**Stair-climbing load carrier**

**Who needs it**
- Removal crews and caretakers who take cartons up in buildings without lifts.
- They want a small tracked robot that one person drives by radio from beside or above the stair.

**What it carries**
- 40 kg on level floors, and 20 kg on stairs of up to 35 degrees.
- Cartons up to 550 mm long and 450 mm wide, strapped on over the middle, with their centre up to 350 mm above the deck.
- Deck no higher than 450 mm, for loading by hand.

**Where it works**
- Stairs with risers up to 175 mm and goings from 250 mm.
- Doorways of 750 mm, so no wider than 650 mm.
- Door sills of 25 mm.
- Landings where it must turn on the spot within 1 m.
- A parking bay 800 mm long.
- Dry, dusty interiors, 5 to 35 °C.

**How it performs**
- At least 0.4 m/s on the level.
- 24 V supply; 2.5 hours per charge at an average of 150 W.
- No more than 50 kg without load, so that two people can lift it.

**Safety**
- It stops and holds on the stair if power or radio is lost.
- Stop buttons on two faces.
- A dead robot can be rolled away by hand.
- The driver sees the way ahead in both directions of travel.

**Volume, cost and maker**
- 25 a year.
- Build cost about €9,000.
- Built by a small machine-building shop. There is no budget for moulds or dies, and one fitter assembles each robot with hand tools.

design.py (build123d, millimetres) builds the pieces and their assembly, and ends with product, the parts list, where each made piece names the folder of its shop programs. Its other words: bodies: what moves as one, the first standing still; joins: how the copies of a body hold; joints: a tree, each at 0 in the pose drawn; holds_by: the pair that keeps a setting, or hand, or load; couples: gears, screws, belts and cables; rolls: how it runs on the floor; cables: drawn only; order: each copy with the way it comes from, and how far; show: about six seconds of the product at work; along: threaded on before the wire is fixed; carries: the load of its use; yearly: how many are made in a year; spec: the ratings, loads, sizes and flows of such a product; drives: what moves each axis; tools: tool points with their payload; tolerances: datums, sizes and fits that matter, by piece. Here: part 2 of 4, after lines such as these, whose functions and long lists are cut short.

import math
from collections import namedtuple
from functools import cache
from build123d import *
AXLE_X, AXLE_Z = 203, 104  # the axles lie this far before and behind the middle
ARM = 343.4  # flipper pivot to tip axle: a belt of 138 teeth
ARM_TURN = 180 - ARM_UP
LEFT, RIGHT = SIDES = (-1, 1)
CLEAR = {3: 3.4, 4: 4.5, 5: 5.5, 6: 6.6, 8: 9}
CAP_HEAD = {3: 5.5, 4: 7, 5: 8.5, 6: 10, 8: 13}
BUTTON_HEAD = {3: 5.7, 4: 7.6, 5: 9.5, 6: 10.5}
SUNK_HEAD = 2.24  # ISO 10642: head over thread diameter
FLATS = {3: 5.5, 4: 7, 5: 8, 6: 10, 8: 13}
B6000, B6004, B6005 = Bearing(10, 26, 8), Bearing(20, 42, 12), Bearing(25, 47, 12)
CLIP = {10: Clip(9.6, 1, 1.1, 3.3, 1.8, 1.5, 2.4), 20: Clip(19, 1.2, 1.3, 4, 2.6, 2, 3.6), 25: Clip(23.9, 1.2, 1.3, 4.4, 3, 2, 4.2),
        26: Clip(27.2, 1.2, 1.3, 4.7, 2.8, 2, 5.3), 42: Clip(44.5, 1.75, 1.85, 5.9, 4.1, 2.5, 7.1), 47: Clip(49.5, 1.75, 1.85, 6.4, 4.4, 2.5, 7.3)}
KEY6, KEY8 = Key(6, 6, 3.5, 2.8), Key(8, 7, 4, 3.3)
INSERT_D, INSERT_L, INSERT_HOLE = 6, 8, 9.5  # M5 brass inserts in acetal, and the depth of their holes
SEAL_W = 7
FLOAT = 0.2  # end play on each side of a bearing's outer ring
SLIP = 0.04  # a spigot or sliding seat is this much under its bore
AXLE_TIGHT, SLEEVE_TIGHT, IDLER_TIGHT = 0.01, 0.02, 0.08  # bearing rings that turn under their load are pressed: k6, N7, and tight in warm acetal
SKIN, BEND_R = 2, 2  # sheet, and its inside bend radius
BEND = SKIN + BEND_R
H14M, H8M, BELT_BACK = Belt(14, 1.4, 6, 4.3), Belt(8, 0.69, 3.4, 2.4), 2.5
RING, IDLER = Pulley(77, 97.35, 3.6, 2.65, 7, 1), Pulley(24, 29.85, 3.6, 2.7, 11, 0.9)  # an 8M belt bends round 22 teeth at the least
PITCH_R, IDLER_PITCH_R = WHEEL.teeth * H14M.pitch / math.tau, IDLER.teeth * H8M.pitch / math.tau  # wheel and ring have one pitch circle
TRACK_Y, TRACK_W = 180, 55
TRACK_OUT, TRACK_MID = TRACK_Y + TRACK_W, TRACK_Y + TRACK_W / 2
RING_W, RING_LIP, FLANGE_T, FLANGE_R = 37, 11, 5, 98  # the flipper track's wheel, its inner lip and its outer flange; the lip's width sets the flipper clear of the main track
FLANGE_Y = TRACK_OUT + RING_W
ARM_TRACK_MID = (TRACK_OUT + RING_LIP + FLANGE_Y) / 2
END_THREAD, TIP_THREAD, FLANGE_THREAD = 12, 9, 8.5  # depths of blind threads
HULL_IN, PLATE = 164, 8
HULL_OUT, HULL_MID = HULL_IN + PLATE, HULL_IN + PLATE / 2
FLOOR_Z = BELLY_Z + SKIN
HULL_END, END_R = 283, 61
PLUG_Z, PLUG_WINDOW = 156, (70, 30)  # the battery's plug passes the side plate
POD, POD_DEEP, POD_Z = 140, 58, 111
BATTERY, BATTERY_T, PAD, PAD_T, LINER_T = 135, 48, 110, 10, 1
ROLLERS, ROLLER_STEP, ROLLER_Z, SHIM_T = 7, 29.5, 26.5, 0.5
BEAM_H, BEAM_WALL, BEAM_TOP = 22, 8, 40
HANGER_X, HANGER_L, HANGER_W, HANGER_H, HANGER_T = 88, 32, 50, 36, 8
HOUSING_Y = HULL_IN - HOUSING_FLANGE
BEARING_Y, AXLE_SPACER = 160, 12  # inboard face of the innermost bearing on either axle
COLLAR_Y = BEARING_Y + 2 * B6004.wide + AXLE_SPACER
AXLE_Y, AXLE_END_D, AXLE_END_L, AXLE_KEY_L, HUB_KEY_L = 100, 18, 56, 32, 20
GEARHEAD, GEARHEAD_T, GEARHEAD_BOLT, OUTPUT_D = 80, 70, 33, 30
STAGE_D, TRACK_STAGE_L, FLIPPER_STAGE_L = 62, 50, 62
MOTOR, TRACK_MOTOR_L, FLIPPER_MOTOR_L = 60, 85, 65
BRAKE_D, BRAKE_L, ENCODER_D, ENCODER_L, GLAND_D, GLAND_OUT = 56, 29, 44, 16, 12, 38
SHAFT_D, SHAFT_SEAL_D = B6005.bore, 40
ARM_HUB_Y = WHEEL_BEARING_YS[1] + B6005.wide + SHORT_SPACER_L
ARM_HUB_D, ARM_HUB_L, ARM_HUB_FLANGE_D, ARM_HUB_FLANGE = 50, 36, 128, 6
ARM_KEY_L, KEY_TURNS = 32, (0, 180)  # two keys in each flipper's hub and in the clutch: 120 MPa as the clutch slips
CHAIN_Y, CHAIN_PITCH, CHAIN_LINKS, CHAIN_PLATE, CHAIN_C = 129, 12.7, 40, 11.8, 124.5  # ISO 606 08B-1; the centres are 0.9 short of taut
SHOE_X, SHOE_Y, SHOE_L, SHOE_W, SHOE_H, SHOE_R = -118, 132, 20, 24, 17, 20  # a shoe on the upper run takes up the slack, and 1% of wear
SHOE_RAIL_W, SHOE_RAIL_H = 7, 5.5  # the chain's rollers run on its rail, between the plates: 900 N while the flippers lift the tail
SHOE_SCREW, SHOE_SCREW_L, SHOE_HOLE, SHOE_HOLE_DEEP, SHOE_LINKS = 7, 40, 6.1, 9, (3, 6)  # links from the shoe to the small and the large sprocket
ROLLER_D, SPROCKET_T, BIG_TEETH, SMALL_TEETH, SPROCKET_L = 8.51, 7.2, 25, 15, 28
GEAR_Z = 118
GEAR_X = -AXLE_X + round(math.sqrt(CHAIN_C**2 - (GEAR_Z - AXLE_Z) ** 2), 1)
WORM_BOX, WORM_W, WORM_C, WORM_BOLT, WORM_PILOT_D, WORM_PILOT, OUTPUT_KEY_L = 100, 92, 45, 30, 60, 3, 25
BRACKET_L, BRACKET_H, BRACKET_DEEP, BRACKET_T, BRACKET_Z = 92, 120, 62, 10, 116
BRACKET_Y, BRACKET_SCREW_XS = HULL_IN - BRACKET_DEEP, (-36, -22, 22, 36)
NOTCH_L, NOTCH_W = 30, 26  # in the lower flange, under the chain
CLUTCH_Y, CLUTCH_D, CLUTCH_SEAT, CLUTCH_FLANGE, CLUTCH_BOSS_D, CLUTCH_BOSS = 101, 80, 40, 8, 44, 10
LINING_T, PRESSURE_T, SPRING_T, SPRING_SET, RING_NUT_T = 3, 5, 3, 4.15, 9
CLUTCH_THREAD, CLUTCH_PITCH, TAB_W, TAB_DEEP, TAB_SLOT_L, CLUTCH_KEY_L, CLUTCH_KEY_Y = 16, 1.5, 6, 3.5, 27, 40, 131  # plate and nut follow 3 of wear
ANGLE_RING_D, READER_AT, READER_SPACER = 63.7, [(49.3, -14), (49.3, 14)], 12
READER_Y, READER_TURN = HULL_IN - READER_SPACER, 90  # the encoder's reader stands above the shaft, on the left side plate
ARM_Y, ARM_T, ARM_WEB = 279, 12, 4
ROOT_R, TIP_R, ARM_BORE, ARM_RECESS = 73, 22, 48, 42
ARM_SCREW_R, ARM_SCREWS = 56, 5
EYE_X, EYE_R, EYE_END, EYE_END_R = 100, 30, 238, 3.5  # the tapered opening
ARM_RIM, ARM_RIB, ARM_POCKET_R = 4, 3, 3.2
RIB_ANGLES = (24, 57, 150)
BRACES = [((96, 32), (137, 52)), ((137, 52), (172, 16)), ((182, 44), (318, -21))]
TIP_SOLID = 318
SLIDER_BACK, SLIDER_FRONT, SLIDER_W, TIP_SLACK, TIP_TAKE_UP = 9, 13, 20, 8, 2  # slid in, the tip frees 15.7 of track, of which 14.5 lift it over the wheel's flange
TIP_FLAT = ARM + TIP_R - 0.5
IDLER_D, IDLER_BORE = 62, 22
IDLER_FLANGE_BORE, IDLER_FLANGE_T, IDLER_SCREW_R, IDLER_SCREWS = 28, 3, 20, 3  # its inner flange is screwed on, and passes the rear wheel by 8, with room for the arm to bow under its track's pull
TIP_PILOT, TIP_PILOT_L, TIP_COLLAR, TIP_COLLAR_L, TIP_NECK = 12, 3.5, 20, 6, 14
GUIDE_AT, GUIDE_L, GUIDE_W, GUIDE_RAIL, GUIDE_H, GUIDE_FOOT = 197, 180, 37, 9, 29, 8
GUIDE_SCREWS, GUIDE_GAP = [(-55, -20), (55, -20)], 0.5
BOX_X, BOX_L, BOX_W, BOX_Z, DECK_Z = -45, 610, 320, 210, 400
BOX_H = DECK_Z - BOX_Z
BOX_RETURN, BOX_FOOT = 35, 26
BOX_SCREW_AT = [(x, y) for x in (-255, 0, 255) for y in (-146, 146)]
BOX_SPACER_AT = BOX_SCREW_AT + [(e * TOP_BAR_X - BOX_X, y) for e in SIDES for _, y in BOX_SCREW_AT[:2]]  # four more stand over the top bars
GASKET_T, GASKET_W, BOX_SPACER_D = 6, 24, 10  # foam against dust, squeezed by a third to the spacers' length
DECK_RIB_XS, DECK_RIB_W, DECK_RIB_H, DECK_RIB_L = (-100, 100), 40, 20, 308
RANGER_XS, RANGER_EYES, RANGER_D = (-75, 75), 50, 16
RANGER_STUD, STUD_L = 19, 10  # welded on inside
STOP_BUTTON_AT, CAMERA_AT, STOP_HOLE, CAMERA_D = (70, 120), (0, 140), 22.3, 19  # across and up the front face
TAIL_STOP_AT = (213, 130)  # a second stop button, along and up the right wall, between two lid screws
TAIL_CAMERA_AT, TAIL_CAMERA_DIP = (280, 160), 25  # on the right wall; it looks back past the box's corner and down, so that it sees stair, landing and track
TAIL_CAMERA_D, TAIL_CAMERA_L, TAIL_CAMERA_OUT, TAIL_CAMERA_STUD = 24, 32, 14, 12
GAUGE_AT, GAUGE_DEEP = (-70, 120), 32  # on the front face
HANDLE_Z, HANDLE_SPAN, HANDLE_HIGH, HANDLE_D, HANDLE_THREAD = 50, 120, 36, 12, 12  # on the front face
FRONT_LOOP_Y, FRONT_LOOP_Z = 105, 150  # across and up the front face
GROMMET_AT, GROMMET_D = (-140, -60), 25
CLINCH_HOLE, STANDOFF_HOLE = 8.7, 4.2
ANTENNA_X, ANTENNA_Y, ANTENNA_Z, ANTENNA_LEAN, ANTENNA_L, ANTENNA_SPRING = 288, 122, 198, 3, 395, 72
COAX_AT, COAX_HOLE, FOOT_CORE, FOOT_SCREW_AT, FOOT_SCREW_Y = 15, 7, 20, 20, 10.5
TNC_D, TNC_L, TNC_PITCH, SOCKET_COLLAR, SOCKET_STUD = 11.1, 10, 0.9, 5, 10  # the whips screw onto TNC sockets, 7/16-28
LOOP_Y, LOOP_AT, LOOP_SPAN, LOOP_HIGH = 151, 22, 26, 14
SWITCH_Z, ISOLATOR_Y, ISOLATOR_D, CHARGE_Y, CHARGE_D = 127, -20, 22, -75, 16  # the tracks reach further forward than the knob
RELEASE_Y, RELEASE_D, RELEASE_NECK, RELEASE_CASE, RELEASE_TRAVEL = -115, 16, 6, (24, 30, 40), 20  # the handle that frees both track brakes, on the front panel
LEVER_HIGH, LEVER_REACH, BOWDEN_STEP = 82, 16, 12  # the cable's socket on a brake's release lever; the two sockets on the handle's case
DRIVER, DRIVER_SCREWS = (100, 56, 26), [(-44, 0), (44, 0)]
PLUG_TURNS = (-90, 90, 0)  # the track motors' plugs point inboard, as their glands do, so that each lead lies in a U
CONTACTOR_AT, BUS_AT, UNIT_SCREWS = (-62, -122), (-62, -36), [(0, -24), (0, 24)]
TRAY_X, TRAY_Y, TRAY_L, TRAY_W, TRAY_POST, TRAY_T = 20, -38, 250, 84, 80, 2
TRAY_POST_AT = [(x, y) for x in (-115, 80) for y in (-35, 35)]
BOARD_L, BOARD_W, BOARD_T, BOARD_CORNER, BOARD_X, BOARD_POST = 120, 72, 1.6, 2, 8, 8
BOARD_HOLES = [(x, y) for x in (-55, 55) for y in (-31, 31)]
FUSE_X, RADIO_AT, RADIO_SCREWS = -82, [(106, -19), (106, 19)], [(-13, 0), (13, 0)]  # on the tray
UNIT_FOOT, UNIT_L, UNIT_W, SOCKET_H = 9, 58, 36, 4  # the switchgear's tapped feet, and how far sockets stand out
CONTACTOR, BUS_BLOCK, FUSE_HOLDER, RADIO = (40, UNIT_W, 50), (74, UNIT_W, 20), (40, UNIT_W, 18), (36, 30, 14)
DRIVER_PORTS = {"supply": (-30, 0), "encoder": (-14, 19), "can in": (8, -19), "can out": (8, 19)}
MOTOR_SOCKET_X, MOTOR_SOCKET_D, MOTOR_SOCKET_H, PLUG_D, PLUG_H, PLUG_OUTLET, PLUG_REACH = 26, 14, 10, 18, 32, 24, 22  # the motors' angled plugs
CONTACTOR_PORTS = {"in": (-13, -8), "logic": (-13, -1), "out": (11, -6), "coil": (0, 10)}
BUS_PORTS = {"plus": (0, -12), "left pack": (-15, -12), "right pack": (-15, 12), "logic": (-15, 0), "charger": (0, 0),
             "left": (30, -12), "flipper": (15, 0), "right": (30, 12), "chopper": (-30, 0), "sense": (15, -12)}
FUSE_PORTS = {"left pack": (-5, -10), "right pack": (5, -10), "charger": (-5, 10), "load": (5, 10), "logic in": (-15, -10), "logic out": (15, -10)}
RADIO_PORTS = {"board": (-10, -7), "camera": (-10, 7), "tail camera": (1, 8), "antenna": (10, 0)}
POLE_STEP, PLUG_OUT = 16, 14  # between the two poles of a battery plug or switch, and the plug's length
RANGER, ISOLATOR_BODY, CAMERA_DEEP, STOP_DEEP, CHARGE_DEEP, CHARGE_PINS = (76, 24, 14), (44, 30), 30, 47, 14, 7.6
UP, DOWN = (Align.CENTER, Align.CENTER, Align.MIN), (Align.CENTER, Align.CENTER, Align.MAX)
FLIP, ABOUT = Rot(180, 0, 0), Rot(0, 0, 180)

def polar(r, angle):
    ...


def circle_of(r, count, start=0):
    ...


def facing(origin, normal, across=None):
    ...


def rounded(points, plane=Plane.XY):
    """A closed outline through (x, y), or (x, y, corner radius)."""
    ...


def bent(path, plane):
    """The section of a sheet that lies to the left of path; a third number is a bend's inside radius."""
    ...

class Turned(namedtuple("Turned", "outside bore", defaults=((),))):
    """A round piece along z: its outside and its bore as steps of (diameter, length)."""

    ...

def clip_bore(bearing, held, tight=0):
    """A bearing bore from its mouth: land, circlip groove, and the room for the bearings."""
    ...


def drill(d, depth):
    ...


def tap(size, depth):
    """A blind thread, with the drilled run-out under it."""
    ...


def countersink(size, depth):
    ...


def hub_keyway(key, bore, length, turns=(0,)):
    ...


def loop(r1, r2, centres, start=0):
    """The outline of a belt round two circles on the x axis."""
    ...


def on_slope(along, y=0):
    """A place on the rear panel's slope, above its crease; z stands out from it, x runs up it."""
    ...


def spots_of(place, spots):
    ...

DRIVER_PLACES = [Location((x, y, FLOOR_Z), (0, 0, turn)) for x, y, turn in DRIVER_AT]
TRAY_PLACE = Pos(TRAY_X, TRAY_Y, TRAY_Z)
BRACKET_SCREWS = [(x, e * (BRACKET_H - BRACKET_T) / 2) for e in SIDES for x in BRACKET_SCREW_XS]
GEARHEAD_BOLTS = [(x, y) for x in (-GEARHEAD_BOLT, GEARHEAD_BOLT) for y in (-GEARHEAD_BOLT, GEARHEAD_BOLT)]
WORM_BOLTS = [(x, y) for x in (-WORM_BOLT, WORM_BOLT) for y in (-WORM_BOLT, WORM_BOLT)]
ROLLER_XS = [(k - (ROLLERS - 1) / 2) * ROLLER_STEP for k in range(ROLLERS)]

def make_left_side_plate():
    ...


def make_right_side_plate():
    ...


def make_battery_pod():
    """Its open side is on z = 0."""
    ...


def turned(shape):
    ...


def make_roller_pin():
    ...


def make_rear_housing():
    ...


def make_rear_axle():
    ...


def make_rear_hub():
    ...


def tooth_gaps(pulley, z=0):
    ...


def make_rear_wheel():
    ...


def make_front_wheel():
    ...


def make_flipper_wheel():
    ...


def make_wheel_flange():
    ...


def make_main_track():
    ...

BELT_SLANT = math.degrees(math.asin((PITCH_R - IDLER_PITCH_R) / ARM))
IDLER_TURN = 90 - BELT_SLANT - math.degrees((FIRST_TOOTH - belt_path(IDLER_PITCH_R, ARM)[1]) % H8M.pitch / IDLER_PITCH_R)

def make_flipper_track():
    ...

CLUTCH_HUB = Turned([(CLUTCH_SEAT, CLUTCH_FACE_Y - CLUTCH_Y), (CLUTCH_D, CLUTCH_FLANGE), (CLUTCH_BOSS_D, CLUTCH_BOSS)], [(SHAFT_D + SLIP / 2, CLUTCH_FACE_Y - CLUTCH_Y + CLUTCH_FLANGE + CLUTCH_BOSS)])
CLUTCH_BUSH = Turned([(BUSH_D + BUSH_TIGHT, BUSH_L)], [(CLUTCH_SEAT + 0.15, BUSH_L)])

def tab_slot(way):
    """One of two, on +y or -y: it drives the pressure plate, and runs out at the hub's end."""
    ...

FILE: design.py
def make_clutch_hub():
    with BuildPart() as hub:
        revolve(CLUTCH_HUB.section(), Axis.Z)
        hub_keyway(KEY8, SHAFT_D, CLUTCH_HUB.length, KEY_TURNS)
        for way in SIDES:
            extrude(tab_slot(way), amount=TAB_DEEP, dir=(0, way, 0), mode=Mode.SUBTRACT)
        with Locations(facing((0, CLUTCH_BOSS_D / 2, CLUTCH_HUB.length - CLUTCH_BOSS / 2), (0, 1, 0))):
            drill(5, CLUTCH_BOSS_D / 2)
    return hub.part


def make_clutch_bush():
    return turned(CLUTCH_BUSH)


def make_pressure_plate():
    with BuildPart() as plate:
        with BuildSketch():
            Circle(CLUTCH_D / 2)
            Circle(CLUTCH_SEAT / 2 + 0.25, mode=Mode.SUBTRACT)
            with PolarLocations(CLUTCH_SEAT / 2 + 0.3 - TAB_DEEP, 2, 90):
                Rectangle(2 * TAB_DEEP, TAB_W, align=(Align.MIN, Align.CENTER))
        extrude(amount=PRESSURE_T)
    return plate.part


def chain_notch():
    """On the outer face of the bracket's lower flange; it opens toward the large sprocket."""
    with BuildSketch(Plane.XZ.offset(-BRACKET_H / 2)) as notch:
        with Locations((-BRACKET_L / 2, CHAIN_Y - BRACKET_Y)):
            RectangleRounded(2 * NOTCH_L, NOTCH_W, 6)
    return notch.sketch


def make_drive_bracket():
    """A block milled to a U, with the gearbox's face on z = 0; y points down."""
    with BuildPart() as bracket:
        Box(BRACKET_L, BRACKET_H, BRACKET_DEEP, align=UP)
        with Locations((0, 0, BRACKET_T)):
            Box(BRACKET_L, BRACKET_H - 2 * BRACKET_T, BRACKET_DEEP, align=UP, mode=Mode.SUBTRACT)
        with Locations((0, BRACKET_Z - GEAR_Z, BRACKET_T)):
            drill(WORM_PILOT_D, BRACKET_T)  # H7: the gearbox's spigot takes the chain's pull
            with Locations(*WORM_BOLTS):
                drill(CLEAR[8], BRACKET_T)
        with Locations((0, 0, BRACKET_DEEP)), Locations(*BRACKET_SCREWS):
            tap(5, 13.5)
        extrude(chain_notch(), amount=BRACKET_T, mode=Mode.SUBTRACT)
        with Locations(*[facing((SHOE_X - GEAR_X, -BRACKET_H / 2, SHOE_Y + e * SHOE_SCREW - BRACKET_Y), (0, -1, 0)) for e in SIDES]):
            drill(6, BRACKET_T)
    return bracket.part


def shoe_outline():
    with BuildSketch() as outline:
        Rectangle(SHOE_L, SHOE_H + 1, align=(Align.CENTER, Align.MAX))
        with Locations((0, SHOE_R - SHOE_H)):
            Circle(SHOE_R, mode=Mode.INTERSECT)
        fillet(outline.vertices().sort_by(Axis.Y)[:2], 2)
    return outline.sketch


def make_chain_shoe():
    """Its top is on y = 0; its rail stands on the chain's rollers, and the tips of two set screws press it down."""
    with BuildPart() as shoe:
        Box(SHOE_L, SHOE_H - SHOE_RAIL_H, SHOE_W, align=(Align.CENTER, Align.MAX, Align.CENTER))
        extrude(Plane.XY.offset(SHOE_Y - CHAIN_Y) * shoe_outline(), amount=SHOE_RAIL_W / 2, both=True)
        with Locations(*[facing((0, 0, e * SHOE_SCREW), (0, 1, 0)) for e in SIDES]):
            drill(SHOE_HOLE, SHOE_HOLE_DEEP)
    return shoe.part


# ================================================================ flippers
ARM_HUB = Turned([(ARM_HUB_D, ARM_Y - ARM_HUB_FLANGE - ARM_HUB_Y - 4), (ARM_HUB_D + 8, 4), (ARM_HUB_FLANGE_D, ARM_HUB_FLANGE), (ARM_BORE - SLIP, ARM_T)],
                 [(SHAFT_D + SLIP / 2, ARM_HUB_L), (ARM_RECESS, ARM_Y + ARM_T - ARM_HUB_Y - ARM_HUB_L)])
ARM_SCREW_AT = circle_of(ARM_SCREW_R, ARM_SCREWS, 180)
IDLER_Y, IDLER_TREAD = TRACK_OUT + RING_LIP, RING_W - RING_LIP
TIP_BEARING_Y = ARM_TRACK_MID - B6000.wide
IDLER_LAND = TIP_BEARING_Y - IDLER_Y - FLOAT - CLIP[26].slot
TIP_IDLER = Turned([(2 * IDLER.rim, IDLER_TREAD), (IDLER_D, FLANGE_T)],
                   [(B6000.outside - IDLER_TIGHT, IDLER_LAND), *clip_bore(B6000, 2 * B6000.wide, IDLER_TIGHT)[1:], (IDLER_BORE, FLANGE_Y + FLANGE_T - ARM_TRACK_MID - B6000.wide - FLOAT)])
IDLER_SCREW_AT = circle_of(IDLER_SCREW_R, IDLER_SCREWS)
TIP_AXLE = Turned([(B6000.bore, 1.5), (CLIP[10].groove, CLIP[10].slot), (B6000.bore, 2 * B6000.wide), (TIP_NECK, ARM_Y - TIP_COLLAR_L - ARM_TRACK_MID - B6000.wide), (TIP_COLLAR, TIP_COLLAR_L), (TIP_PILOT - 0.1, TIP_PILOT_L)])


def guide_place(way):
    """The guide's running face, just inside the belt's teeth, on the arm's +y or -y edge."""
    return Rot(0, 0, -way * BELT_SLANT) * Pos(GUIDE_AT, way * (PITCH_R - H8M.line - H8M.high - GUIDE_GAP)) * Rot(0, 0, 90 - 90 * way)


GUIDE_HOLES = [p for way in SIDES for p in spots_of(guide_place(way), GUIDE_SCREWS)]


def arm_outline():
    with BuildSketch() as arm:
        add(loop(ROOT_R, TIP_R, ARM))
        with Locations((TIP_FLAT, 0)):  # seat of the draw screw
            Rectangle(TIP_R, TIP_R, align=(Align.MIN, Align.CENTER), mode=Mode.SUBTRACT)
    return arm.sketch


def arm_opening(grown=0):
    return loop(EYE_R + grown, EYE_END_R + grown, EYE_END - EYE_X, EYE_X)


@cache
def arm_pockets():
    """What is milled away between rim, boss and ribs, with the cutter's radius in every corner."""
    r = ARM_POCKET_R
    ribs = [((0, 0), polar(ROOT_R + 15, a)) for a in RIB_ANGLES] + BRACES
    with BuildSketch() as room:
        add(loop(ROOT_R - ARM_RIM - r, TIP_R - ARM_RIM - r, ARM))
        add(arm_opening(ARM_RIM + r), mode=Mode.SUBTRACT)
        Circle(ARM_BORE / 2 + 1.5 * ARM_RIM + r, mode=Mode.SUBTRACT)
        for (x0, y0), (x1, y1) in ribs:
            for e in SIDES:
                SlotCenterPoint(((x0 + x1) / 2, e * (y0 + y1) / 2), (x1, e * y1), ARM_RIB + 2 * r, mode=Mode.SUBTRACT)
        with Locations(*GUIDE_HOLES):
            Circle(4.5 + r, mode=Mode.SUBTRACT)
        with Locations((TIP_SOLID - r, 0)):
            Rectangle(ROOT_R, ROOT_R, align=(Align.MIN, Align.CENTER), mode=Mode.SUBTRACT)
    return Sketch([Face(face.outer_wire().offset_2d(r)) for face in room.faces() if face.area > 12])


def slider_pocket():
    x0, x1, y = ARM - SLIDER_BACK - TIP_SLACK, ARM + SLIDER_FRONT + TIP_TAKE_UP, SLIDER_W / 2 + 0.3
    return rounded([(x, e * y, ARM_POCKET_R) for x, e in ((x0, -1), (x1, -1), (x1, 1), (x0, 1))])


def tip_slot():
    with BuildSketch() as slot:
        with Locations((ARM + (TIP_TAKE_UP - TIP_SLACK) / 2, 0)):
            SlotCenterToCenter(TIP_TAKE_UP + TIP_SLACK, TIP_PILOT + 0.1)
    return slot.sketch


def make_flipper_plate():
    """The pivot is its origin and its inner face is on z = 0."""
    with BuildPart() as plate:
        with BuildSketch():
            add(arm_outline())
            add(arm_opening(), mode=Mode.SUBTRACT)
            Circle(ARM_BORE / 2, mode=Mode.SUBTRACT)
            add(tip_slot(), mode=Mode.SUBTRACT)
        extrude(amount=ARM_T)
        with BuildSketch(Plane.XY.offset(ARM_WEB)):
            add(arm_pockets())
            add(slider_pocket())
        extrude(amount=ARM_T, mode=Mode.SUBTRACT)
        with Locations((0, 0, ARM_WEB)), Locations(*ARM_SCREW_AT):
            drill(CLEAR[5], ARM_WEB)
        with Locations(facing((TIP_FLAT, 0, (ARM_T + ARM_WEB) / 2), (1, 0, 0))):
            drill(CLEAR[4], TIP_R - SLIDER_FRONT)
        with Locations(*[Pos(x, y) * FLIP for x, y in GUIDE_HOLES]):  # one plate serves both sides
            tap(4, 7.2)
    return plate.part


def make_flipper_hub():
    with BuildPart() as hub:
        revolve(ARM_HUB.section(), Axis.Z)
        hub_keyway(KEY8, SHAFT_D, ARM_HUB_L, KEY_TURNS)
        with Locations((0, 0, ARM_Y - ARM_HUB_Y)), Locations(*ARM_SCREW_AT):
            drill(5, ARM_HUB_FLANGE)
    return hub.part


def make_tip_idler():
    with BuildPart() as wheel:
        revolve(TIP_IDLER.section(), Axis.Z)
        extrude(tooth_gaps(IDLER), amount=IDLER_TREAD, mode=Mode.SUBTRACT)
        with Locations(FLIP), Locations(*IDLER_SCREW_AT):
            tap(3, FLANGE_THREAD)
    return wheel.part


def make_idler_flange():
    with BuildPart() as flange:
        Cylinder(IDLER_D / 2, IDLER_FLANGE_T, align=UP)
        with Locations((0, 0, IDLER_FLANGE_T)):
            drill(IDLER_FLANGE_BORE, IDLER_FLANGE_T)
            with Locations(*IDLER_SCREW_AT):
                countersink(3, IDLER_FLANGE_T)
    return flange.part


def make_tip_axle():
    with BuildPart() as axle:
        revolve(TIP_AXLE.section(), Axis.Z)
        with Locations((0, 0, TIP_AXLE.length)):
            tap(6, TIP_THREAD)
    return axle.part


def slider_outline():
    return rounded([(x, e * SLIDER_W / 2, ARM_POCKET_R + 0.3) for x, e in ((-SLIDER_BACK, -1), (SLIDER_FRONT, -1), (SLIDER_FRONT, 1), (-SLIDER_BACK, 1))])


def make_tip_slider():
    thick = ARM_T - ARM_WEB
    with BuildPart() as slider:
        extrude(slider_outline(), amount=thick)
        with Locations((0, 0, thick)):
            drill(CLEAR[6], thick)
        with Locations(facing((SLIDER_FRONT, 0, thick / 2), (1, 0, 0))):
            drill(4, SLIDER_FRONT)
    return slider.part


def guide_outline(wide):
    return rounded([(-GUIDE_L / 2, -wide), (GUIDE_L / 2, -wide), (GUIDE_L / 2, 0, 6), (-GUIDE_L / 2, 0, 6)])


def make_track_guide():
    """Its foot lies on the flipper plate at z = 0; the belt slides on y = 0."""
    with BuildPart() as guide:
        extrude(guide_outline(GUIDE_W), amount=-GUIDE_FOOT)
        extrude(guide_outline(GUIDE_RAIL), amount=-GUIDE_H)
        with Locations(*GUIDE_SCREWS):
            drill(CLEAR[4] + 0.5, GUIDE_FOOT)
    return guide.part


# ================================================================ box
def make_hood():
    """The middle of its underside is the origin."""
    x, y = BOX_L / 2, BOX_W / 2
    with BuildPart() as hood:
        wall = [(y - BOX_FOOT, 0), (y, 0), (y, BOX_H)]
        extrude(bent(wall + [(-a, z) for a, z in wall[::-1]], Plane.YZ), amount=x - BEND, both=True)
        with Locations((0, 0, BOX_H)):
            Box(BOX_L, BOX_W - 2 * BEND - 2, SKIN, align=DOWN)
        for s in SIDES:  # the sides wrap round both corners
            wrap = [(s * a, s * b) for a, b in ((x, y - BOX_RETURN), (x, y), (-x, y), (-x, y - BOX_RETURN))]
            extrude(bent(wrap, Plane.XY.offset(BEND + 1)), amount=BOX_H - 2 * BEND - 2, dir=(0, 0, 1))
        with Locations(*RANGER_PLACES):
            with Locations(*[(e * RANGER_EYES / 2, 0) for e in SIDES]):
                drill(RANGER_D + 0.4, SKIN)
        with Locations(TAIL_STOP_PLACE):
            drill(STOP_HOLE, SKIN)
        with Locations(TAIL_CAMERA_PLACE):
            drill(TAIL_CAMERA_STUD + 0.3, SKIN)
        with Locations((0, 0, SKIN)), Locations(*BOX_SCREW_AT):
            drill(CLINCH_HOLE, SKIN)
    return hood.part


RANGER_PLACES = [facing((x, s * BOX_W / 2, BOX_H / 2), (0, s, 0), (-s, 0, 0)) for s in SIDES for x in RANGER_XS]
TAIL_STOP_PLACE, TAIL_CAMERA_PLACE = (facing((x, BOX_W / 2, z), (0, 1, 0), (-1, 0, 0)) for x, z in (TAIL_STOP_AT, TAIL_CAMERA_AT))


def box_end(front):
    """Its outer face is on x = 0 and looks along +x."""
    with BuildPart() as end:
        extrude(bent([(-BOX_FOOT, 0), (0, 0), (0, BOX_H - SKIN)], Plane.XZ), amount=BOX_W / 2 - BOX_FOOT - 1, both=True)
        if front:
            legs = [((s * FRONT_LOOP_Y, FRONT_LOOP_Z + e * LOOP_SPAN / 2), CLEAR[4]) for s in SIDES for e in SIDES]
            handle = [((s * HANDLE_SPAN / 2, HANDLE_Z), CLEAR[6]) for s in SIDES]
            for (y, z), d in [(STOP_BUTTON_AT, STOP_HOLE), (GAUGE_AT, STOP_HOLE), (CAMERA_AT, CAMERA_D + 0.3)] + legs + handle:
                with Locations(facing((0, -y, z), (1, 0, 0))):
                    drill(d, SKIN)
    return end.part


def make_box_front():
    return box_end(True)


def make_box_back():
    return box_end(False)


def make_deck_rib():
    x = DECK_RIB_W / 2
    with BuildPart() as rib:
        extrude(bent([(x, -DECK_RIB_H), (x, 0), (-x, 0), (-x, -DECK_RIB_H)], Plane.XZ), amount=DECK_RIB_L / 2, both=True)
    return rib.part


def make_box_gasket():
    with BuildPart() as gasket:
        with BuildSketch():
            RectangleRounded(BOX_L - 1, BOX_W - 1, BEND)
            RectangleRounded(BOX_L - 1 - 2 * GASKET_W, BOX_W - 1 - 2 * GASKET_W, BEND, mode=Mode.SUBTRACT)
            with Locations(*BOX_SPACER_AT):
                Circle(BOX_SPACER_D / 2 + 0.25, mode=Mode.SUBTRACT)
        extrude(amount=GASKET_T / 2, both=True)
    return gasket.part


# ================================================================ board and tray
FUSE_SCREWS = spots_of(Pos(FUSE_X, 0), UNIT_SCREWS)
RADIO_SCREW_AT = [p for at in RADIO_AT for p in spots_of(Pos(*at), RADIO_SCREWS)]
BOARD_POST_AT = spots_of(Pos(BOARD_X, 0), BOARD_HOLES)


def make_board_tray():
    with BuildPart() as tray:
        with BuildSketch():
            RectangleRounded(TRAY_L, TRAY_W, 5)
            for d, spots in ((CLEAR[4], TRAY_POST_AT + FUSE_SCREWS + RADIO_SCREW_AT), (STANDOFF_HOLE, BOARD_POST_AT)):
                with Locations(*spots):
                    Circle(d / 2, mode=Mode.SUBTRACT)
            with Locations((BOARD_X, 0)):
                RectangleRounded(BOARD_L - 30, BOARD_W - 26, 8, mode=Mode.SUBTRACT)
        extrude(amount=TRAY_T)
    return tray.part


def make_controller_board():
    with BuildPart() as board:
        with BuildSketch():
            RectangleRounded(BOARD_L, BOARD_W, BOARD_CORNER)
            with Locations(*BOARD_HOLES):
                Circle(1.6, mode=Mode.SUBTRACT)
        extrude(amount=BOARD_T)
    return board.part


# ================================================================ standard parts
def hexagon(flats, high, align=UP, mode=Mode.ADD):
    with BuildSketch(mode=Mode.PRIVATE) as six:
        RegularPolygon(flats / 2, 6, major_radius=False)
    add(extrude(six.sketch, amount=high if align == UP else -high, mode=Mode.PRIVATE), mode=mode)


def key_socket(size, top):
    with Locations((0, 0, top)):
        hexagon(round(0.66 * size * 2) / 2, 0.45 * size, DOWN, Mode.SUBTRACT)


@cache
def cap_screw(size, length):
    with BuildPart() as screw:
        Cylinder(CAP_HEAD[size] / 2, size, align=UP)
        Cylinder(size / 2, length, align=DOWN)
        key_socket(size, size)
    return screw.part


@cache
def button_screw(size, length):
    with BuildPart() as screw:
        Cylinder(BUTTON_HEAD[size] / 2, 0.55 * size, align=UP)
        fillet(screw.edges().sort_by(Axis.Z)[-1], 0.4 * size)
        Cylinder(size / 2, length, align=DOWN)
        key_socket(size, 0.55 * size)
    return screw.part


@cache
def sunk_screw(size, length):
    with BuildPart() as screw:
        Cone(size / 2, SUNK_HEAD * size / 2, (SUNK_HEAD - 1) * size / 2, align=DOWN)
        Cylinder(size / 2, length, align=DOWN)
        key_socket(size, 0)
    return screw.part


def hex_screw(size, length):
    with BuildPart() as screw:
        hexagon(FLATS[size], 0.66 * size)
        Cylinder(size / 2, length, align=DOWN)
    return screw.part


def set_screw(size, length):
    with BuildPart() as screw:
        Cylinder(size / 2, length, align=DOWN)
        key_socket(0.75 * size, 0)
    return screw.part


def nut(size, flats, high):
    with BuildPart() as piece:
        hexagon(flats, high)
        Cylinder(size / 2, high, align=UP, mode=Mode.SUBTRACT)
    return piece.part


def ring(bore, outside, high, edge=0):
    with BuildPart() as piece:
        Cylinder(outside / 2, high, align=UP)
        if edge:
            chamfer(piece.edges().filter_by(GeomType.CIRCLE), edge)
        if bore:
            Cylinder(bore / 2, high, align=UP, mode=Mode.SUBTRACT)
    return piece.part


def race(bearing):
    return round(bearing.bore + 0.32 * (bearing.outside - bearing.bore), 1)


@cache
def inner_ring(bearing):
    return ring(bearing.bore, race(bearing), bearing.wide)


@cache
def outer_ring(bearing):
    return ring(race(bearing) + 0.5, bearing.outside, bearing.wide, 0.3)


@cache
def circlip(d):
    """Sprung into its groove; it thins towards the lugs."""
    clip = CLIP[d]
    r, way, across = clip.groove / 2, 1 if clip.groove < d else -1, clip.gap / 2 + clip.hole
    reach = r + way * (clip.lug - clip.hole)
    with BuildPart() as piece:
        with BuildSketch() as flat:
            Circle(r + clip.lug)
            with Locations((0, way * 0.2 * clip.back)):
                Circle(r + way * 0.8 * clip.back, mode=Mode.INTERSECT if way > 0 else Mode.SUBTRACT)
            with Locations((0, -0.6 * r if way > 0 else clip.lug - r)):
                Rectangle(2 * (across + clip.hole), d, align=(Align.CENTER, Align.MAX))
            Circle(r + clip.lug if way > 0 else r, mode=Mode.INTERSECT)
            Circle(r if way > 0 else r - clip.lug, mode=Mode.SUBTRACT)
            Rectangle(clip.gap, d, align=(Align.CENTER, Align.MAX), mode=Mode.SUBTRACT)
            with Locations(*[(e * across, -math.sqrt(reach**2 - across**2)) for e in SIDES]):
                Circle(clip.hole / 2, mode=Mode.SUBTRACT)  # for the pliers
        extrude(flat.sketch, amount=clip.thick)
    return piece.part


def lip_seal(d, outside):
    """Its air side is on z = 0."""
    r, h = d / 2, (outside - d) / 2
    section = [(0, 0.04), (0.25, 0), (0.93, 0), (1, 0.1), (1, 1), (0.72, 1), (0.72, 0.28), (0.4, 0.28), (0.4, 0.9), (0.25, 0.9), (0, 0.72), (0.2, 0.25), (0, 0.1)]
    with BuildPart() as seal:
        revolve(rounded([(r + a * h, b * SEAL_W) for a, b in section], Plane.XZ), Axis.Z)
    return seal.part


def parallel_key(key, length, form="A"):
    with BuildPart() as piece:
        with BuildSketch():
            SlotOverall(length, key.wide) if form == "A" else Rectangle(length, key.wide)
        extrude(amount=key.high)
        chamfer(piece.edges().group_by(Axis.Z)[0] + piece.edges().group_by(Axis.Z)[-1], 0.3)
    return piece.part

def sprocket(teeth, bore, hub=0):
    """ISO 606 tooth form; a gap lies on +x."""
    p, seat, flank = chain_radius(teeth), 0.505 * ROLLER_D, 0.12 * ROLLER_D * (teeth + 2)
    centre = Vector(p, 0) + Vector(*polar(seat + flank, 110 + 45 / teeth))
    tips, end = p + 0.2 * CHAIN_PITCH, Vector(p, 0) + Vector(*polar(seat, 110 + 45 / teeth))
    on, tip = (centre + (end - centre).rotate(Axis.Z, math.degrees(k * 0.42 * CHAIN_PITCH / flank) / 2) for k in (1, 2))
    root, half = tips - CHAIN_PITCH / 2, SPROCKET_T / 2
    with BuildSketch() as gap:
        with BuildLine():
            ThreePointArc(end, (p - seat, 0), (end.X, -end.Y))
            for e in SIDES:
                ThreePointArc(*[(v.X, e * v.Y) for v in (end, on, tip)])
            Polyline(tip, (tips + 2, tip.Y), (tips + 2, -tip.Y), (tip.X, -tip.Y))
        make_face()
    with BuildPart() as wheel:
        revolve(rounded([(0, -half), (root, -half), (tips, -half / 2), (tips, half / 2), (root, half), (0, half)], Plane.XZ), Axis.Z)
        with BuildSketch():
            with PolarLocations(0, teeth):
                add(gap.sketch)
        extrude(amount=half, both=True, mode=Mode.SUBTRACT)
        if hub:
            Cylinder(hub / 2, SPROCKET_L - half, align=UP)
            with Locations((0, 0, -half)):
                hub_keyway(KEY8, bore, SPROCKET_L)
            with Locations(*radial(hub / 2, SPROCKET_L / 2)):
                drill(6, hub / 2)
        Cylinder(bore / 2, 2 * SPROCKET_L, mode=Mode.SUBTRACT)
    return wheel.part


def radial(r, z):
    """Two set screws: one on +x, one on +y."""
    return [facing((r, 0, z), (1, 0, 0)), facing((0, r, z), (0, 1, 0))]


def chain_radius(teeth):
    return CHAIN_PITCH / 2 / math.sin(math.pi / teeth)


CHAIN_LEAN = math.degrees(math.asin((GEAR_Z - AXLE_Z) / CHAIN_C))
CHAIN_SLANT = math.degrees(math.asin((chain_radius(BIG_TEETH) - chain_radius(SMALL_TEETH)) / CHAIN_C))
CHAIN_RUN = CHAIN_C * math.cos(math.radians(CHAIN_SLANT)) / CHAIN_PITCH  # the taut lower run, in pitches
SMALL_WRAP = SMALL_TEETH // 2
BIG_TURN = CHAIN_LEAN + CHAIN_SLANT - 90 - (math.ceil(CHAIN_RUN) - CHAIN_RUN) * 360 / BIG_TEETH
SMALL_TURN = CHAIN_LEAN + CHAIN_SLANT - 90 + SMALL_WRAP * 360 / SMALL_TEETH


def chain_pin(k):
    """Counted from where the lower run meets the small sprocket: on round that, or back along the run and round the large one."""
    r1, r2, low = chain_radius(BIG_TEETH), chain_radius(SMALL_TEETH), CHAIN_SLANT - 90
    if k >= 0:
        return Vector(CHAIN_C, 0) + Vector(*polar(r2, low + k * 360 / SMALL_TEETH))
    if k > -CHAIN_RUN:
        return chain_pin(0) + Vector(*polar(k * CHAIN_PITCH, CHAIN_SLANT))
    return Vector(*polar(r1, low + (k + CHAIN_RUN) * 360 / BIG_TEETH))


def chain_pins():
    """All the way round, ending with the upper run, which the shoe bends inward."""
    seated = [chain_pin(k) for k in range(SMALL_WRAP + sum(SHOE_LINKS) - CHAIN_LINKS, SMALL_WRAP + 1)]
    (near, far), span = (n * CHAIN_PITCH for n in SHOE_LINKS), seated[0] - seated[-1]
    bend = math.degrees(math.acos((near**2 + span.length**2 - far**2) / (2 * near * span.length)))
    apex = seated[-1] + span.normalized().rotate(Axis.Z, bend) * near
    return seated + [a + (b - a) * (k + 1) / n for a, b, n in zip((seated[-1], apex), (apex, seated[0]), SHOE_LINKS) for k in range(n)][:-1]


SHOE_PIN = Vector(-AXLE_X, AXLE_Z) + chain_pins()[-SHOE_LINKS[1]].rotate(Axis.Z, CHAIN_LEAN)
SHOE_Z = SHOE_PIN.Y + math.sqrt((SHOE_R + ROLLER_D / 2) ** 2 - (SHOE_X - SHOE_PIN.X) ** 2) - SHOE_R + SHOE_H


def make_chain():
    """ISO 606 08B-1, round both sprockets."""
    inside, over_plates, over_pins, pin = 7.75, 14.5, 17, 4.45
    pins = chain_pins()
    with BuildPart() as chain:
        with BuildSketch():
            with Locations(*pins):
                Circle(CHAIN_PLATE / 2)
            for a, b in zip(pins, pins[1:] + pins[:1]):
                with Locations((a + b) / 2):
                    Rectangle(CHAIN_PITCH, ROLLER_D + 0.9, rotation=math.degrees(math.atan2((b - a).Y, (b - a).X)))
        extrude(amount=over_plates / 2, both=True)
        Box(4 * CHAIN_C, 2 * CHAIN_C, inside, mode=Mode.SUBTRACT)
        with Locations(*pins):
            Cylinder(ROLLER_D / 2, inside)
            Cylinder(pin / 2, over_pins)
    return chain.part


def make_disc_spring():
    """DIN 2093 B 80, as set."""
    outer, inner, flat = CLUTCH_D / 2, CLUTCH_SEAT / 2 + 0.5, 2
    with BuildPart() as disc:
        revolve(rounded([(outer - flat, 0), (outer, 0), (outer, SPRING_T), (inner + flat, SPRING_SET), (inner, SPRING_SET), (inner, SPRING_SET - SPRING_T)], Plane.XZ), Axis.Z)
    return disc.part


def make_ring_nut():
    """KM 8."""
    with BuildPart() as piece:
        add(ring(CLUTCH_SEAT, 58, RING_NUT_T, 1))
        with PolarLocations(29, 4):
            Box(5, 6, RING_NUT_T, align=UP, mode=Mode.SUBTRACT)
    return piece.part


def make_insert():
    with BuildPart() as piece:
        Cylinder(INSERT_D / 2, INSERT_L, align=DOWN)
        drill(5, INSERT_L)
    return piece.part


def make_clinch_nut():
    with BuildPart() as piece:
        add(ring(6, 11, 4))
        with Locations((0, 0, -0.9)):
            add(ring(6, CLINCH_HOLE, 0.9))
    return piece.part


def make_weld_stud():
    """ISO 13918 type IT, tapped M4."""
    with BuildPart() as stud:
        Cylinder(4.5, 1, align=UP)
        Cylinder(3.55, STUD_L, align=UP)
        with Locations((0, 0, STUD_L)):
            drill(4, STUD_L - 2)
    return stud.part


def make_grommet():
    with BuildPart() as grommet:
        with Locations((0, 0, SKIN / 2), (0, 0, -1.5 * SKIN)):
            Cylinder(GROMMET_D / 2 + 3, SKIN)
        fillet(grommet.edges().filter_by(GeomType.CIRCLE), 0.8)
        Cylinder(GROMMET_D / 2, SKIN, align=DOWN)
        Cylinder(GROMMET_D / 2 - 3, 4 * SKIN, mode=Mode.SUBTRACT)
    return grommet.part


def make_coax_bush():
    with BuildPart() as bush:
        add(ring(4.5, COAX_HOLE + 3, 1.5))
        with Locations((0, 0, -5)):
            add(ring(4.5, COAX_HOLE + 0.2, 5))
    return bush.part


def make_lashing_loop():
    """A U-bolt of 4 mm rod with a collar on each leg."""
    r = LOOP_SPAN / 2
    with BuildPart() as piece:
        with BuildLine(Plane.XZ) as path:
            FilletPolyline((-r, -9), (-r, LOOP_HIGH), (r, LOOP_HIGH), (r, -9), radius=8)
        with BuildSketch(Plane.XY.offset(-9)):
            with Locations((-r, 0)):
                Circle(2)
        sweep(path=path.line)
        with Locations((-r, 0), (r, 0)):
            Cylinder(4, 2, align=UP)
    return piece.part


def make_handle():
    """A bow of round rod with a thread in each foot."""
    r = HANDLE_SPAN / 2
    with BuildPart() as handle:
        with BuildLine(Plane.XZ) as path:
            FilletPolyline((-r, 0), (-r, HANDLE_HIGH), (r, HANDLE_HIGH), (r, 0), radius=16)
        with BuildSketch():
            with Locations((-r, 0)):
                Circle(HANDLE_D / 2)
        sweep(path=path.line)
        with Locations(*[Pos(e * r, 0) * FLIP for e in SIDES]):
            drill(6, HANDLE_THREAD)
    return handle.part


def make_antenna_socket():
    """Its coaxial lead leaves the M8 stud and ends in an MMCX plug, 3.5 across, which passes the foot and the bush."""
    with BuildPart() as socket:
        Cylinder(4, SOCKET_STUD, align=DOWN)
        hexagon(14, SOCKET_COLLAR)
        Cylinder(TNC_D / 2, SOCKET_COLLAR + TNC_L, align=UP)
    return socket.part


def make_antenna():
    """A whip on a spring foot, with a TNC plug."""
    coil, coils, bore = 4.5, 14, SOCKET_COLLAR + TNC_L + 1
    spring = [(r, SOCKET_COLLAR + k * coil + z) for k in range(coils) for r, z in ((6.8, 0), (8, 1.2), (8, coil - 1.2))]
    with BuildPart() as antenna:
        revolve(rounded([(0, bore), (TNC_D / 2, bore), (TNC_D / 2, SOCKET_COLLAR), *spring, (7, ANTENNA_SPRING), (5.5, ANTENNA_SPRING + 4), (4, ANTENNA_L, 3), (0, ANTENNA_L)], Plane.XZ), Axis.Z)
    return antenna.part


# ================================================================ bought units
TRACK_LINE = facing((-GEARHEAD / 2, 0, -GEARHEAD_T / 2), (-1, 0, 0), (0, 0, 1))
FLIPPER_LINE = facing((WORM_BOX / 2, -WORM_C, -WORM_W / 2), (1, 0, 0), (0, -1, 0))


def motor_line(stage, motor):
    """Planetary stage, motor, brake and encoder along z, with the glands of their two leads toward -x."""
    with BuildPart() as line:
        z = 0
        for d, length, square in ((STAGE_D, stage, False), (MOTOR, motor, True), (BRAKE_D, BRAKE_L, False), (ENCODER_D, ENCODER_L, False)):
            with BuildSketch(Plane.XY.offset(z)):
                RectangleRounded(d, d, 6) if square else Circle(d / 2)
            extrude(amount=length)
            z += length
        with Locations(*motor_glands(stage, motor)):
            Cylinder(GLAND_D / 2, GLAND_OUT, align=DOWN)
    return line.part


def motor_glands(stage, motor):
    return [facing((-GLAND_OUT, 0, stage + motor + z), (-1, 0, 0)) for z in (BRAKE_L / 2, BRAKE_L + ENCODER_L / 2)]


def make_track_gearmotor():
    """Its mounting face is on z = 0 and the motor points along -x."""
    with BuildPart() as unit:
        with BuildSketch():
            RectangleRounded(GEARHEAD, GEARHEAD, 4)
            with Locations(*GEARHEAD_BOLTS):
                Circle(CLEAR[6] / 2, mode=Mode.SUBTRACT)
        extrude(amount=-GEARHEAD_T)
        Cylinder((B6004.outside - SLIP) / 2, 3, align=UP)
        with Locations(TRACK_LINE):
            add(motor_line(TRACK_STAGE_L, TRACK_MOTOR_L))
        Cylinder(OUTPUT_D / 2 + 0.1, 3 * GEARHEAD_T, mode=Mode.SUBTRACT)
        with Locations((0, 0, -GEARHEAD_T / 2)):
            Cylinder(OUTPUT_D / 2 + 3.1, 10.2, mode=Mode.SUBTRACT)
    return unit.part


LEVER_MOUTH = facing((-LEVER_REACH, 0, LEVER_HIGH), (-1, 0, 0))


def make_release_lever():
    """The brake's axis is x."""
    with BuildPart() as lever:
        with BuildSketch(Plane.YZ):
            Circle(BRAKE_D / 2 + 4)
            Rectangle(14, LEVER_HIGH + 7, align=(Align.CENTER, Align.MIN))
            Circle(BRAKE_D / 2, mode=Mode.SUBTRACT)
            with Locations((0, GLAND_D)):
                Rectangle(2 * BRAKE_D, BRAKE_D, align=(Align.CENTER, Align.MAX), mode=Mode.SUBTRACT)
        extrude(amount=6, both=True)
        with Locations(LEVER_MOUTH):
            Cylinder(4.2, LEVER_REACH, align=DOWN)
    return lever.part


def make_track_gearmotor_output():
    with BuildPart() as sleeve:
        with Locations((0, 0, -GEARHEAD_T / 2 - 5)):
            add(ring(AXLE_END_D, OUTPUT_D + 6, 10))  # carries the bevel gear
        with Locations((0, 0, -GEARHEAD_T)):
            add(ring(AXLE_END_D, OUTPUT_D, GEARHEAD_T + 3))
            hub_keyway(KEY6, AXLE_END_D, GEARHEAD_T + 3)
    return sleeve.part


def make_flipper_gearmotor():
    """Its mounting face is on z = 0, y points down and the motor points along +x."""
    with BuildPart() as unit:
        with BuildSketch():
            RectangleRounded(WORM_BOX, WORM_BOX, 12)
        extrude(amount=-WORM_W)
        with Locations((0, -WORM_C, -WORM_W / 2)):
            Cylinder(STAGE_D / 2 + 2, WORM_BOX, rotation=(0, 90, 0))
        with Locations(FLIPPER_LINE):
            add(motor_line(FLIPPER_STAGE_L, FLIPPER_MOTOR_L))
        Cylinder((WORM_PILOT_D - SLIP) / 2, WORM_PILOT, align=UP)
        with Locations((0, 0, WORM_PILOT)):
            drill(OUTPUT_D + 0.2, WORM_PILOT + WORM_W / 2)
        with Locations(*WORM_BOLTS):
            drill(8, 16)
    return unit.part


def make_flipper_gearmotor_output():
    reach = CHAIN_Y - SPROCKET_T / 2 - BRACKET_Y
    with BuildPart() as shaft:
        Cylinder(OUTPUT_D / 2, WORM_W / 2 - 0.1, align=DOWN)
        Cylinder(OUTPUT_D / 2, reach, align=UP)
        Cylinder(SHAFT_D / 2, reach + SPROCKET_L, align=UP)
        with Locations(keyed(Pos(0, 0, reach + SPROCKET_L / 2), KEY8, SHAFT_D)):
            add(parallel_key(KEY8, OUTPUT_KEY_L))
    return shaft.part


def make_angle_ring():
    with BuildPart() as piece:
        add(ring(SHAFT_D, ANGLE_RING_D, 10))
        add(ring(SHAFT_D, 39, 18))
        with Locations(*radial(19.5, 14)):
            drill(4, 19.5)
    return piece.part


READER_END = ANGLE_RING_D / 2 + 29.5


def make_angle_reader():
    with BuildPart() as reader:
        with Locations((ANGLE_RING_D / 2 + 0.5, 0, 0)):
            Box(25, 35, 10, align=(Align.MIN, Align.CENTER, Align.MIN))
        fillet(reader.edges().filter_by(Axis.Z), 1.5)
        with Locations(facing((READER_END, 0, 5), (1, 0, 0))):
            Cylinder(3.5, 5, align=DOWN)
        with Locations((0, 0, 10)), Locations(*READER_AT):
            drill(CLEAR[3], 10)
            drill(CAP_HEAD[3] + 0.3, 3)
    return reader.part


def make_battery():
    """Its inner face is on z = 0."""
    with BuildPart() as pack:
        Box(BATTERY, BATTERY, BATTERY_T, align=UP)
        fillet(pack.edges(), 3)
        with Locations((0, PLUG_Z - POD_Z, 0)):
            Box(2 * POLE_STEP, POLE_STEP, LINER_T + PLUG_OUT, align=DOWN)
    return pack.part


def footed_unit(body, foot, screws, ports):
    """A case on a foot with two M4 threads, and its sockets or studs on top."""
    with BuildPart() as unit:
        Box(*body, align=UP)
        fillet(unit.edges().filter_by(Axis.Z), 2)
        Box(*foot, UNIT_FOOT, align=UP)
        with Locations((0, 0, body[2])), Locations(*ports.values()):
            Cylinder(4.2, SOCKET_H, align=UP)
        with Locations((0, 0, UNIT_FOOT)), Locations(*screws):
            drill(4, UNIT_FOOT)
    return unit.part


def power_unit(ports):
    return footed_unit((DRIVER[0] - 24, *DRIVER[1:]), DRIVER[:2], DRIVER_SCREWS, ports)


MOTOR_SOCKET, PLUG_MOUTH = Pos(MOTOR_SOCKET_X, 0, DRIVER[2]), facing((-PLUG_REACH, 0, PLUG_OUTLET), (-1, 0, 0))


def make_driver():
    with BuildPart() as driver:
        add(power_unit(DRIVER_PORTS))
        with Locations(MOTOR_SOCKET):
            Cylinder(MOTOR_SOCKET_D / 2, MOTOR_SOCKET_H, align=UP)
    return driver.part


def make_motor_plug():
    with BuildPart() as plug:
        add(ring(0, PLUG_D, PLUG_H, 1))
        with Locations(PLUG_MOUTH):
            Cylinder(GLAND_D / 2, PLUG_REACH, align=DOWN)
        with Locations(FLIP):
            drill(MOTOR_SOCKET_D, MOTOR_SOCKET_H + 1)
    return plug.part


def make_contactor():
    return footed_unit(CONTACTOR, (16, UNIT_L), UNIT_SCREWS, CONTACTOR_PORTS)


def make_bus_block():
    return footed_unit(BUS_BLOCK, (16, UNIT_L), UNIT_SCREWS, BUS_PORTS)


def make_fuse_holder():
    return footed_unit(FUSE_HOLDER, (16, UNIT_L), UNIT_SCREWS, FUSE_PORTS)


def make_radio(ports):
    return footed_unit(RADIO, (RADIO[0], 16), RADIO_SCREWS, {name: RADIO_PORTS[name] for name in ports})


def make_ranger():
    """The hood's outer face is on z = 0; two transducers look through it."""
    with BuildPart() as ranger:
        with Locations((0, 0, -SKIN)):
            Box(*RANGER, align=DOWN)
            with Locations(*[(e * RANGER_EYES / 2, 0) for e in SIDES]):
                Cylinder(RANGER_D / 2, SKIN - 0.5, align=UP)
                Cylinder(4.2, RANGER[2] + SOCKET_H, align=DOWN)
        with Locations((0, 0, -SKIN - STUD_L)):
            Box(12, 2 * RANGER_STUD + 10, RANGER[2] - STUD_L, align=DOWN)
            with Locations(*[(0, e * RANGER_STUD) for e in SIDES]):
                drill(CLEAR[4], RANGER[2])
    return ranger.part


def panel_unit(front, thread, back):
    """A round unit in a hole in the sheet, whose outer face is on z = 0: steps of (diameter, length) out and in."""
    with BuildPart() as unit:
        for steps, align, way, z in ((front, UP, 1, 0), ([thread] + back, DOWN, -1, 0)):
            for d, length in steps:
                with Locations((0, 0, z)):
                    Cylinder(d / 2, length, align=align)
                z += way * length
    return unit.part


STOP_NECK, STOP_COLLAR, STOP_STEM, STOP_TRAVEL = 13, 11, 18, 5


def make_stop_button():
    with BuildPart() as body:
        add(panel_unit([(29.5, STOP_COLLAR)], (22, STOP_NECK), []))
        with Locations((0, 0, STOP_COLLAR)):
            drill(STOP_STEM + 0.3, STOP_TRAVEL + 1)
    return body.part


def make_stop_head():
    with BuildPart() as head:
        with Locations((0, 0, 20)):
            Cylinder(20, 19, align=UP)
            fillet(head.edges().group_by(Axis.Z)[-1], 9.5)
            Cylinder(STOP_STEM / 2, 21 - STOP_COLLAR, align=DOWN)
    return head.part


def make_stop_contacts():
    with BuildPart() as contacts:
        with Locations((0, 0, -STOP_NECK)):
            Box(29.5, 29.5, 6, align=DOWN)
            Box(20, 38, STOP_DEEP - STOP_NECK, align=DOWN)
    return contacts.part


def make_camera():
    with BuildPart() as camera:
        add(panel_unit([(CAMERA_D + 5, 5)], (CAMERA_D, CAMERA_DEEP), []))
        with Locations((0, 0, 5)):
            drill(12, 1.5)  # lens
    return camera.part


def make_tail_camera():
    """It stands on a hollow stud, which carries its lead, and looks along -x."""
    lens = facing((-TAIL_CAMERA_L / 2, 0, TAIL_CAMERA_OUT), (-1, 0, 0))
    with BuildPart() as camera:
        with Locations(lens):
            Cylinder(TAIL_CAMERA_D / 2, TAIL_CAMERA_L, align=DOWN)
        chamfer(camera.edges().filter_by(GeomType.CIRCLE), 1.5)
        add(panel_unit([(TAIL_CAMERA_D - 4, TAIL_CAMERA_OUT)], (TAIL_CAMERA_STUD, TAIL_CAMERA_STUD), []))
        with Locations(lens):
            drill(14, 1.5)
    return camera.part


def make_gauge():
    with BuildPart() as gauge:
        add(panel_unit([(29.5, 5)], (22, GAUGE_DEEP), []))
        with Locations((0, 3, 5)):
            Box(18, 8, 1, align=DOWN, mode=Mode.SUBTRACT)  # display
        with Locations((0, -7, 5)):
            drill(3, 4)  # beeper
    return gauge.part


RELEASE_PORTS = {**{s: Pos(-s * BOWDEN_STEP / 2, BOWDEN_STEP / 2, -SKIN - RELEASE_CASE[2] - SOCKET_H) * FLIP for s in SIDES},
                 "switch": facing((0, RELEASE_CASE[1] / 2 + SOCKET_H, -SKIN - RELEASE_CASE[2] + 8), (0, 1, 0))}
RELEASE_ROD, RELEASE_YOKE, RELEASE_GRIP = 8, 14, (44, 10, 8)


def make_release_case():
    """It goes in from behind; the rod's yoke draws both cables and opens the switch. The return spring is not drawn."""
    with BuildPart() as case:
        add(panel_unit([(RELEASE_D, RELEASE_NECK)], (RELEASE_D, SKIN), []))
        with Locations((0, 0, -SKIN)):
            Box(*RELEASE_CASE, align=DOWN)
        with Locations(*RELEASE_PORTS.values()):
            Cylinder(4.2, SOCKET_H, align=DOWN)
        with Locations((0, 0, RELEASE_NECK)):
            drill(RELEASE_ROD + 0.1, 2 * RELEASE_NECK)
        with Locations((0, 0, -RELEASE_NECK)):
            drill(RELEASE_YOKE + 0.1, RELEASE_TRAVEL + 4.1)
    return case.part


def make_release_handle():
    top, yoke = AXLE_X + AXLE_Z - HULL_END, -RELEASE_NECK - RELEASE_TRAVEL - 0.05  # it ends flush with the tracks
    with BuildPart() as handle:
        with Locations((0, 0, top)):
            Box(*RELEASE_GRIP, align=DOWN)
            fillet(handle.edges(), 3)
        with Locations((0, 0, yoke)):
            Cylinder(RELEASE_ROD / 2, top - yoke - RELEASE_GRIP[2] / 2, align=UP)
            Cylinder(RELEASE_YOKE / 2, 4, align=DOWN)
    return handle.part


def make_isolator():
    with BuildPart() as body:
        add(panel_unit([(ISOLATOR_D, 7)], (ISOLATOR_D, SKIN), [ISOLATOR_BODY]))
        with Locations(*[(e * POLE_STEP / 2, 0, -SKIN - ISOLATOR_BODY[1]) for e in SIDES]):
            Cylinder(4.2, SOCKET_H, align=DOWN)
        with Locations((0, 0, 7)):
            drill(10.1, 12)
        with Locations((0, 0, -5)):
            drill(20.1, 4.1)
    return body.part


def make_isolator_knob():
    with BuildPart() as knob:
        with Locations((0, 0, 7.1)):
            Cylinder(5, 14, align=DOWN)
            Cylinder(15, 3, align=UP)
            Box(9, 28, 9, align=UP)
        with Locations((0, 0, -7.05)):
            Cylinder(10, 4)  # the cam that works the contacts
    return knob.part


def make_charge_socket():
    """GX16; it goes in from behind."""
    with BuildPart() as socket:
        add(panel_unit([(CHARGE_D, 9.5)], (CHARGE_D, SKIN), [(19, 2.5), (CHARGE_D, 5)]))
        with Locations((0, 0, 9.5)):
            drill(13.2, 1)
            with Locations(*[(e * CHARGE_PINS / 2, 0) for e in SIDES]):
                drill(2.5, 9)  # the live contacts lie deep in the insulator
        with Locations(*[(e * CHARGE_PINS / 2, 0, -CHARGE_DEEP) for e in SIDES]):
            Cylinder(1, 5, align=UP)
    return socket.part


# ================================================================ places
def axial(s, x, y, z=AXLE_Z, turn=0):
    """On an axle at the side s, with z pointing outward; turn lifts the x axis from the rear."""
    return Location((x, s * y, z), (-90 * s, 0, 0)) * Rot(0, 0, -s * turn)


def rear(s, y):
    return axial(s, AXLE_X, y)


def front(s, y):
    return axial(s, -AXLE_X, y)


def arm(s, y):
    return axial(s, -AXLE_X, y, turn=ARM_TURN)


def tip(s, y):
    return arm(s, y) * Pos(ARM, 0)


def flank(s, x, y, z):
    """Upright on the side s, with z pointing outward."""
    return facing((x, s * y, z), (0, s, 0), (-s, 0, 0))


def worm(y, turn=0):
    return axial(RIGHT, GEAR_X, y, GEAR_Z, turn)


def at(place, spots):
    return [place * Pos(*spot) for spot in spots]


def keyed(place, key, d):
    return place * Pos(d / 2 - key.shaft, 0) * Rot(0, 90, 0)


def idler(s, y):
    return tip(s, y) * Rot(0, 0, -s * IDLER_TURN)


def hanger_place(s, e):
    return Location((e * HANGER_X, s * HULL_OUT, BEAM_TOP), (0, 0, 90 - 90 * s))


def antenna_place(s):
    return Location((ANTENNA_X, s * ANTENNA_Y, ANTENNA_Z), (0, -ANTENNA_LEAN, 0))


def on_box_front(y, z):
    return facing((BOX_X - BOX_L / 2 + SKIN, y, BOX_Z + z), (-1, 0, 0), (0, -1, 0))


def on_nose(y):
    return facing((-HULL_END, y, SWITCH_Z), (-1, 0, 0), (0, -1, 0))


ENDS = (ABOUT, Rot(0, 0, 0))  # front and rear
BOX_PLACE, BOARD_PLACE = Pos(BOX_X, 0, BOX_Z), TRAY_PLACE * Pos(BOARD_X, 0, BOARD_POST)
CONTACTOR_PLACE, BUS_PLACE, FUSE_PLACE = Pos(*CONTACTOR_AT, FLOOR_Z), Pos(*BUS_AT, FLOOR_Z), TRAY_PLACE * Pos(FUSE_X, 0, TRAY_T)
RECEIVER_PLACE, TRANSMITTER_PLACE = (TRAY_PLACE * Pos(*spot, TRAY_T) for spot in RADIO_AT)
BRACKET_PLACE = axial(RIGHT, GEAR_X, BRACKET_Y, BRACKET_Z)
PLUG_PLACES = [place * MOTOR_SOCKET * Rot(0, 0, turn) for place, turn in zip(DRIVER_PLACES, PLUG_TURNS)]
READER_PLACE = axial(LEFT, -AXLE_X, READER_Y, turn=READER_TURN) * FLIP
STOP_PLACES = [on_box_front(*STOP_BUTTON_AT), BOX_PLACE * TAIL_STOP_PLACE]
TAIL_CAMERA_MOUNT, HANDLE_PLACE = BOX_PLACE * TAIL_CAMERA_PLACE * Rot(0, 0, TAIL_CAMERA_DIP), on_box_front(0, HANDLE_Z)
HANDLE_FEET = [HANDLE_PLACE * Pos(e * HANDLE_SPAN / 2, 0, -SKIN) * FLIP for e in SIDES]
LEVER_PLACES = {s: Location((rear(s, HOUSING_Y) * TRACK_LINE * Pos(0, 0, TRACK_STAGE_L + TRACK_MOTOR_L + BRAKE_L / 2)).position) for s in SIDES}
ROLLER_YS = (TRACK_Y, TRACK_OUT - B6000.wide)
ROLLER_PLACES = [axial(s, x, y, ROLLER_Z) for s in SIDES for x in ROLLER_XS for y in ROLLER_YS]
LOOP_PLACES = [on_box_front(s * FRONT_LOOP_Y, FRONT_LOOP_Z) * Rot(0, 0, 90) for s in SIDES] + [on_slope(LOOP_AT, s * LOOP_Y) for s in SIDES]
AXLE_BEARING_YS = (BEARING_Y, COLLAR_Y - B6004.wide)

if __name__ == "__main__":
    m4, insert = button_screw(4, 10), make_insert()
    housing, axle, hub, wheel, gearmotor = make_rear_housing(), make_rear_axle(), make_rear_hub(), make_rear_wheel(), make_track_gearmotor()
    front_wheel, flipper_wheel, flange, plate = make_front_wheel(), make_flipper_wheel(), make_wheel_flange(), make_flipper_plate()
    main_track, flipper_track, pod, pin, lashing = make_main_track(), make_flipper_track(), make_battery_pod(), make_roller_pin(), make_lashing_loop()
    assembly = Compound(children=[
        Location((0, -HULL_IN, 0), (90, 0, 0)) * make_left_side_plate(),  # Left side plate-1
        Location((0, HULL_IN, 0), (90, 0, 0)) * make_right_side_plate(),  # Right side plate-1
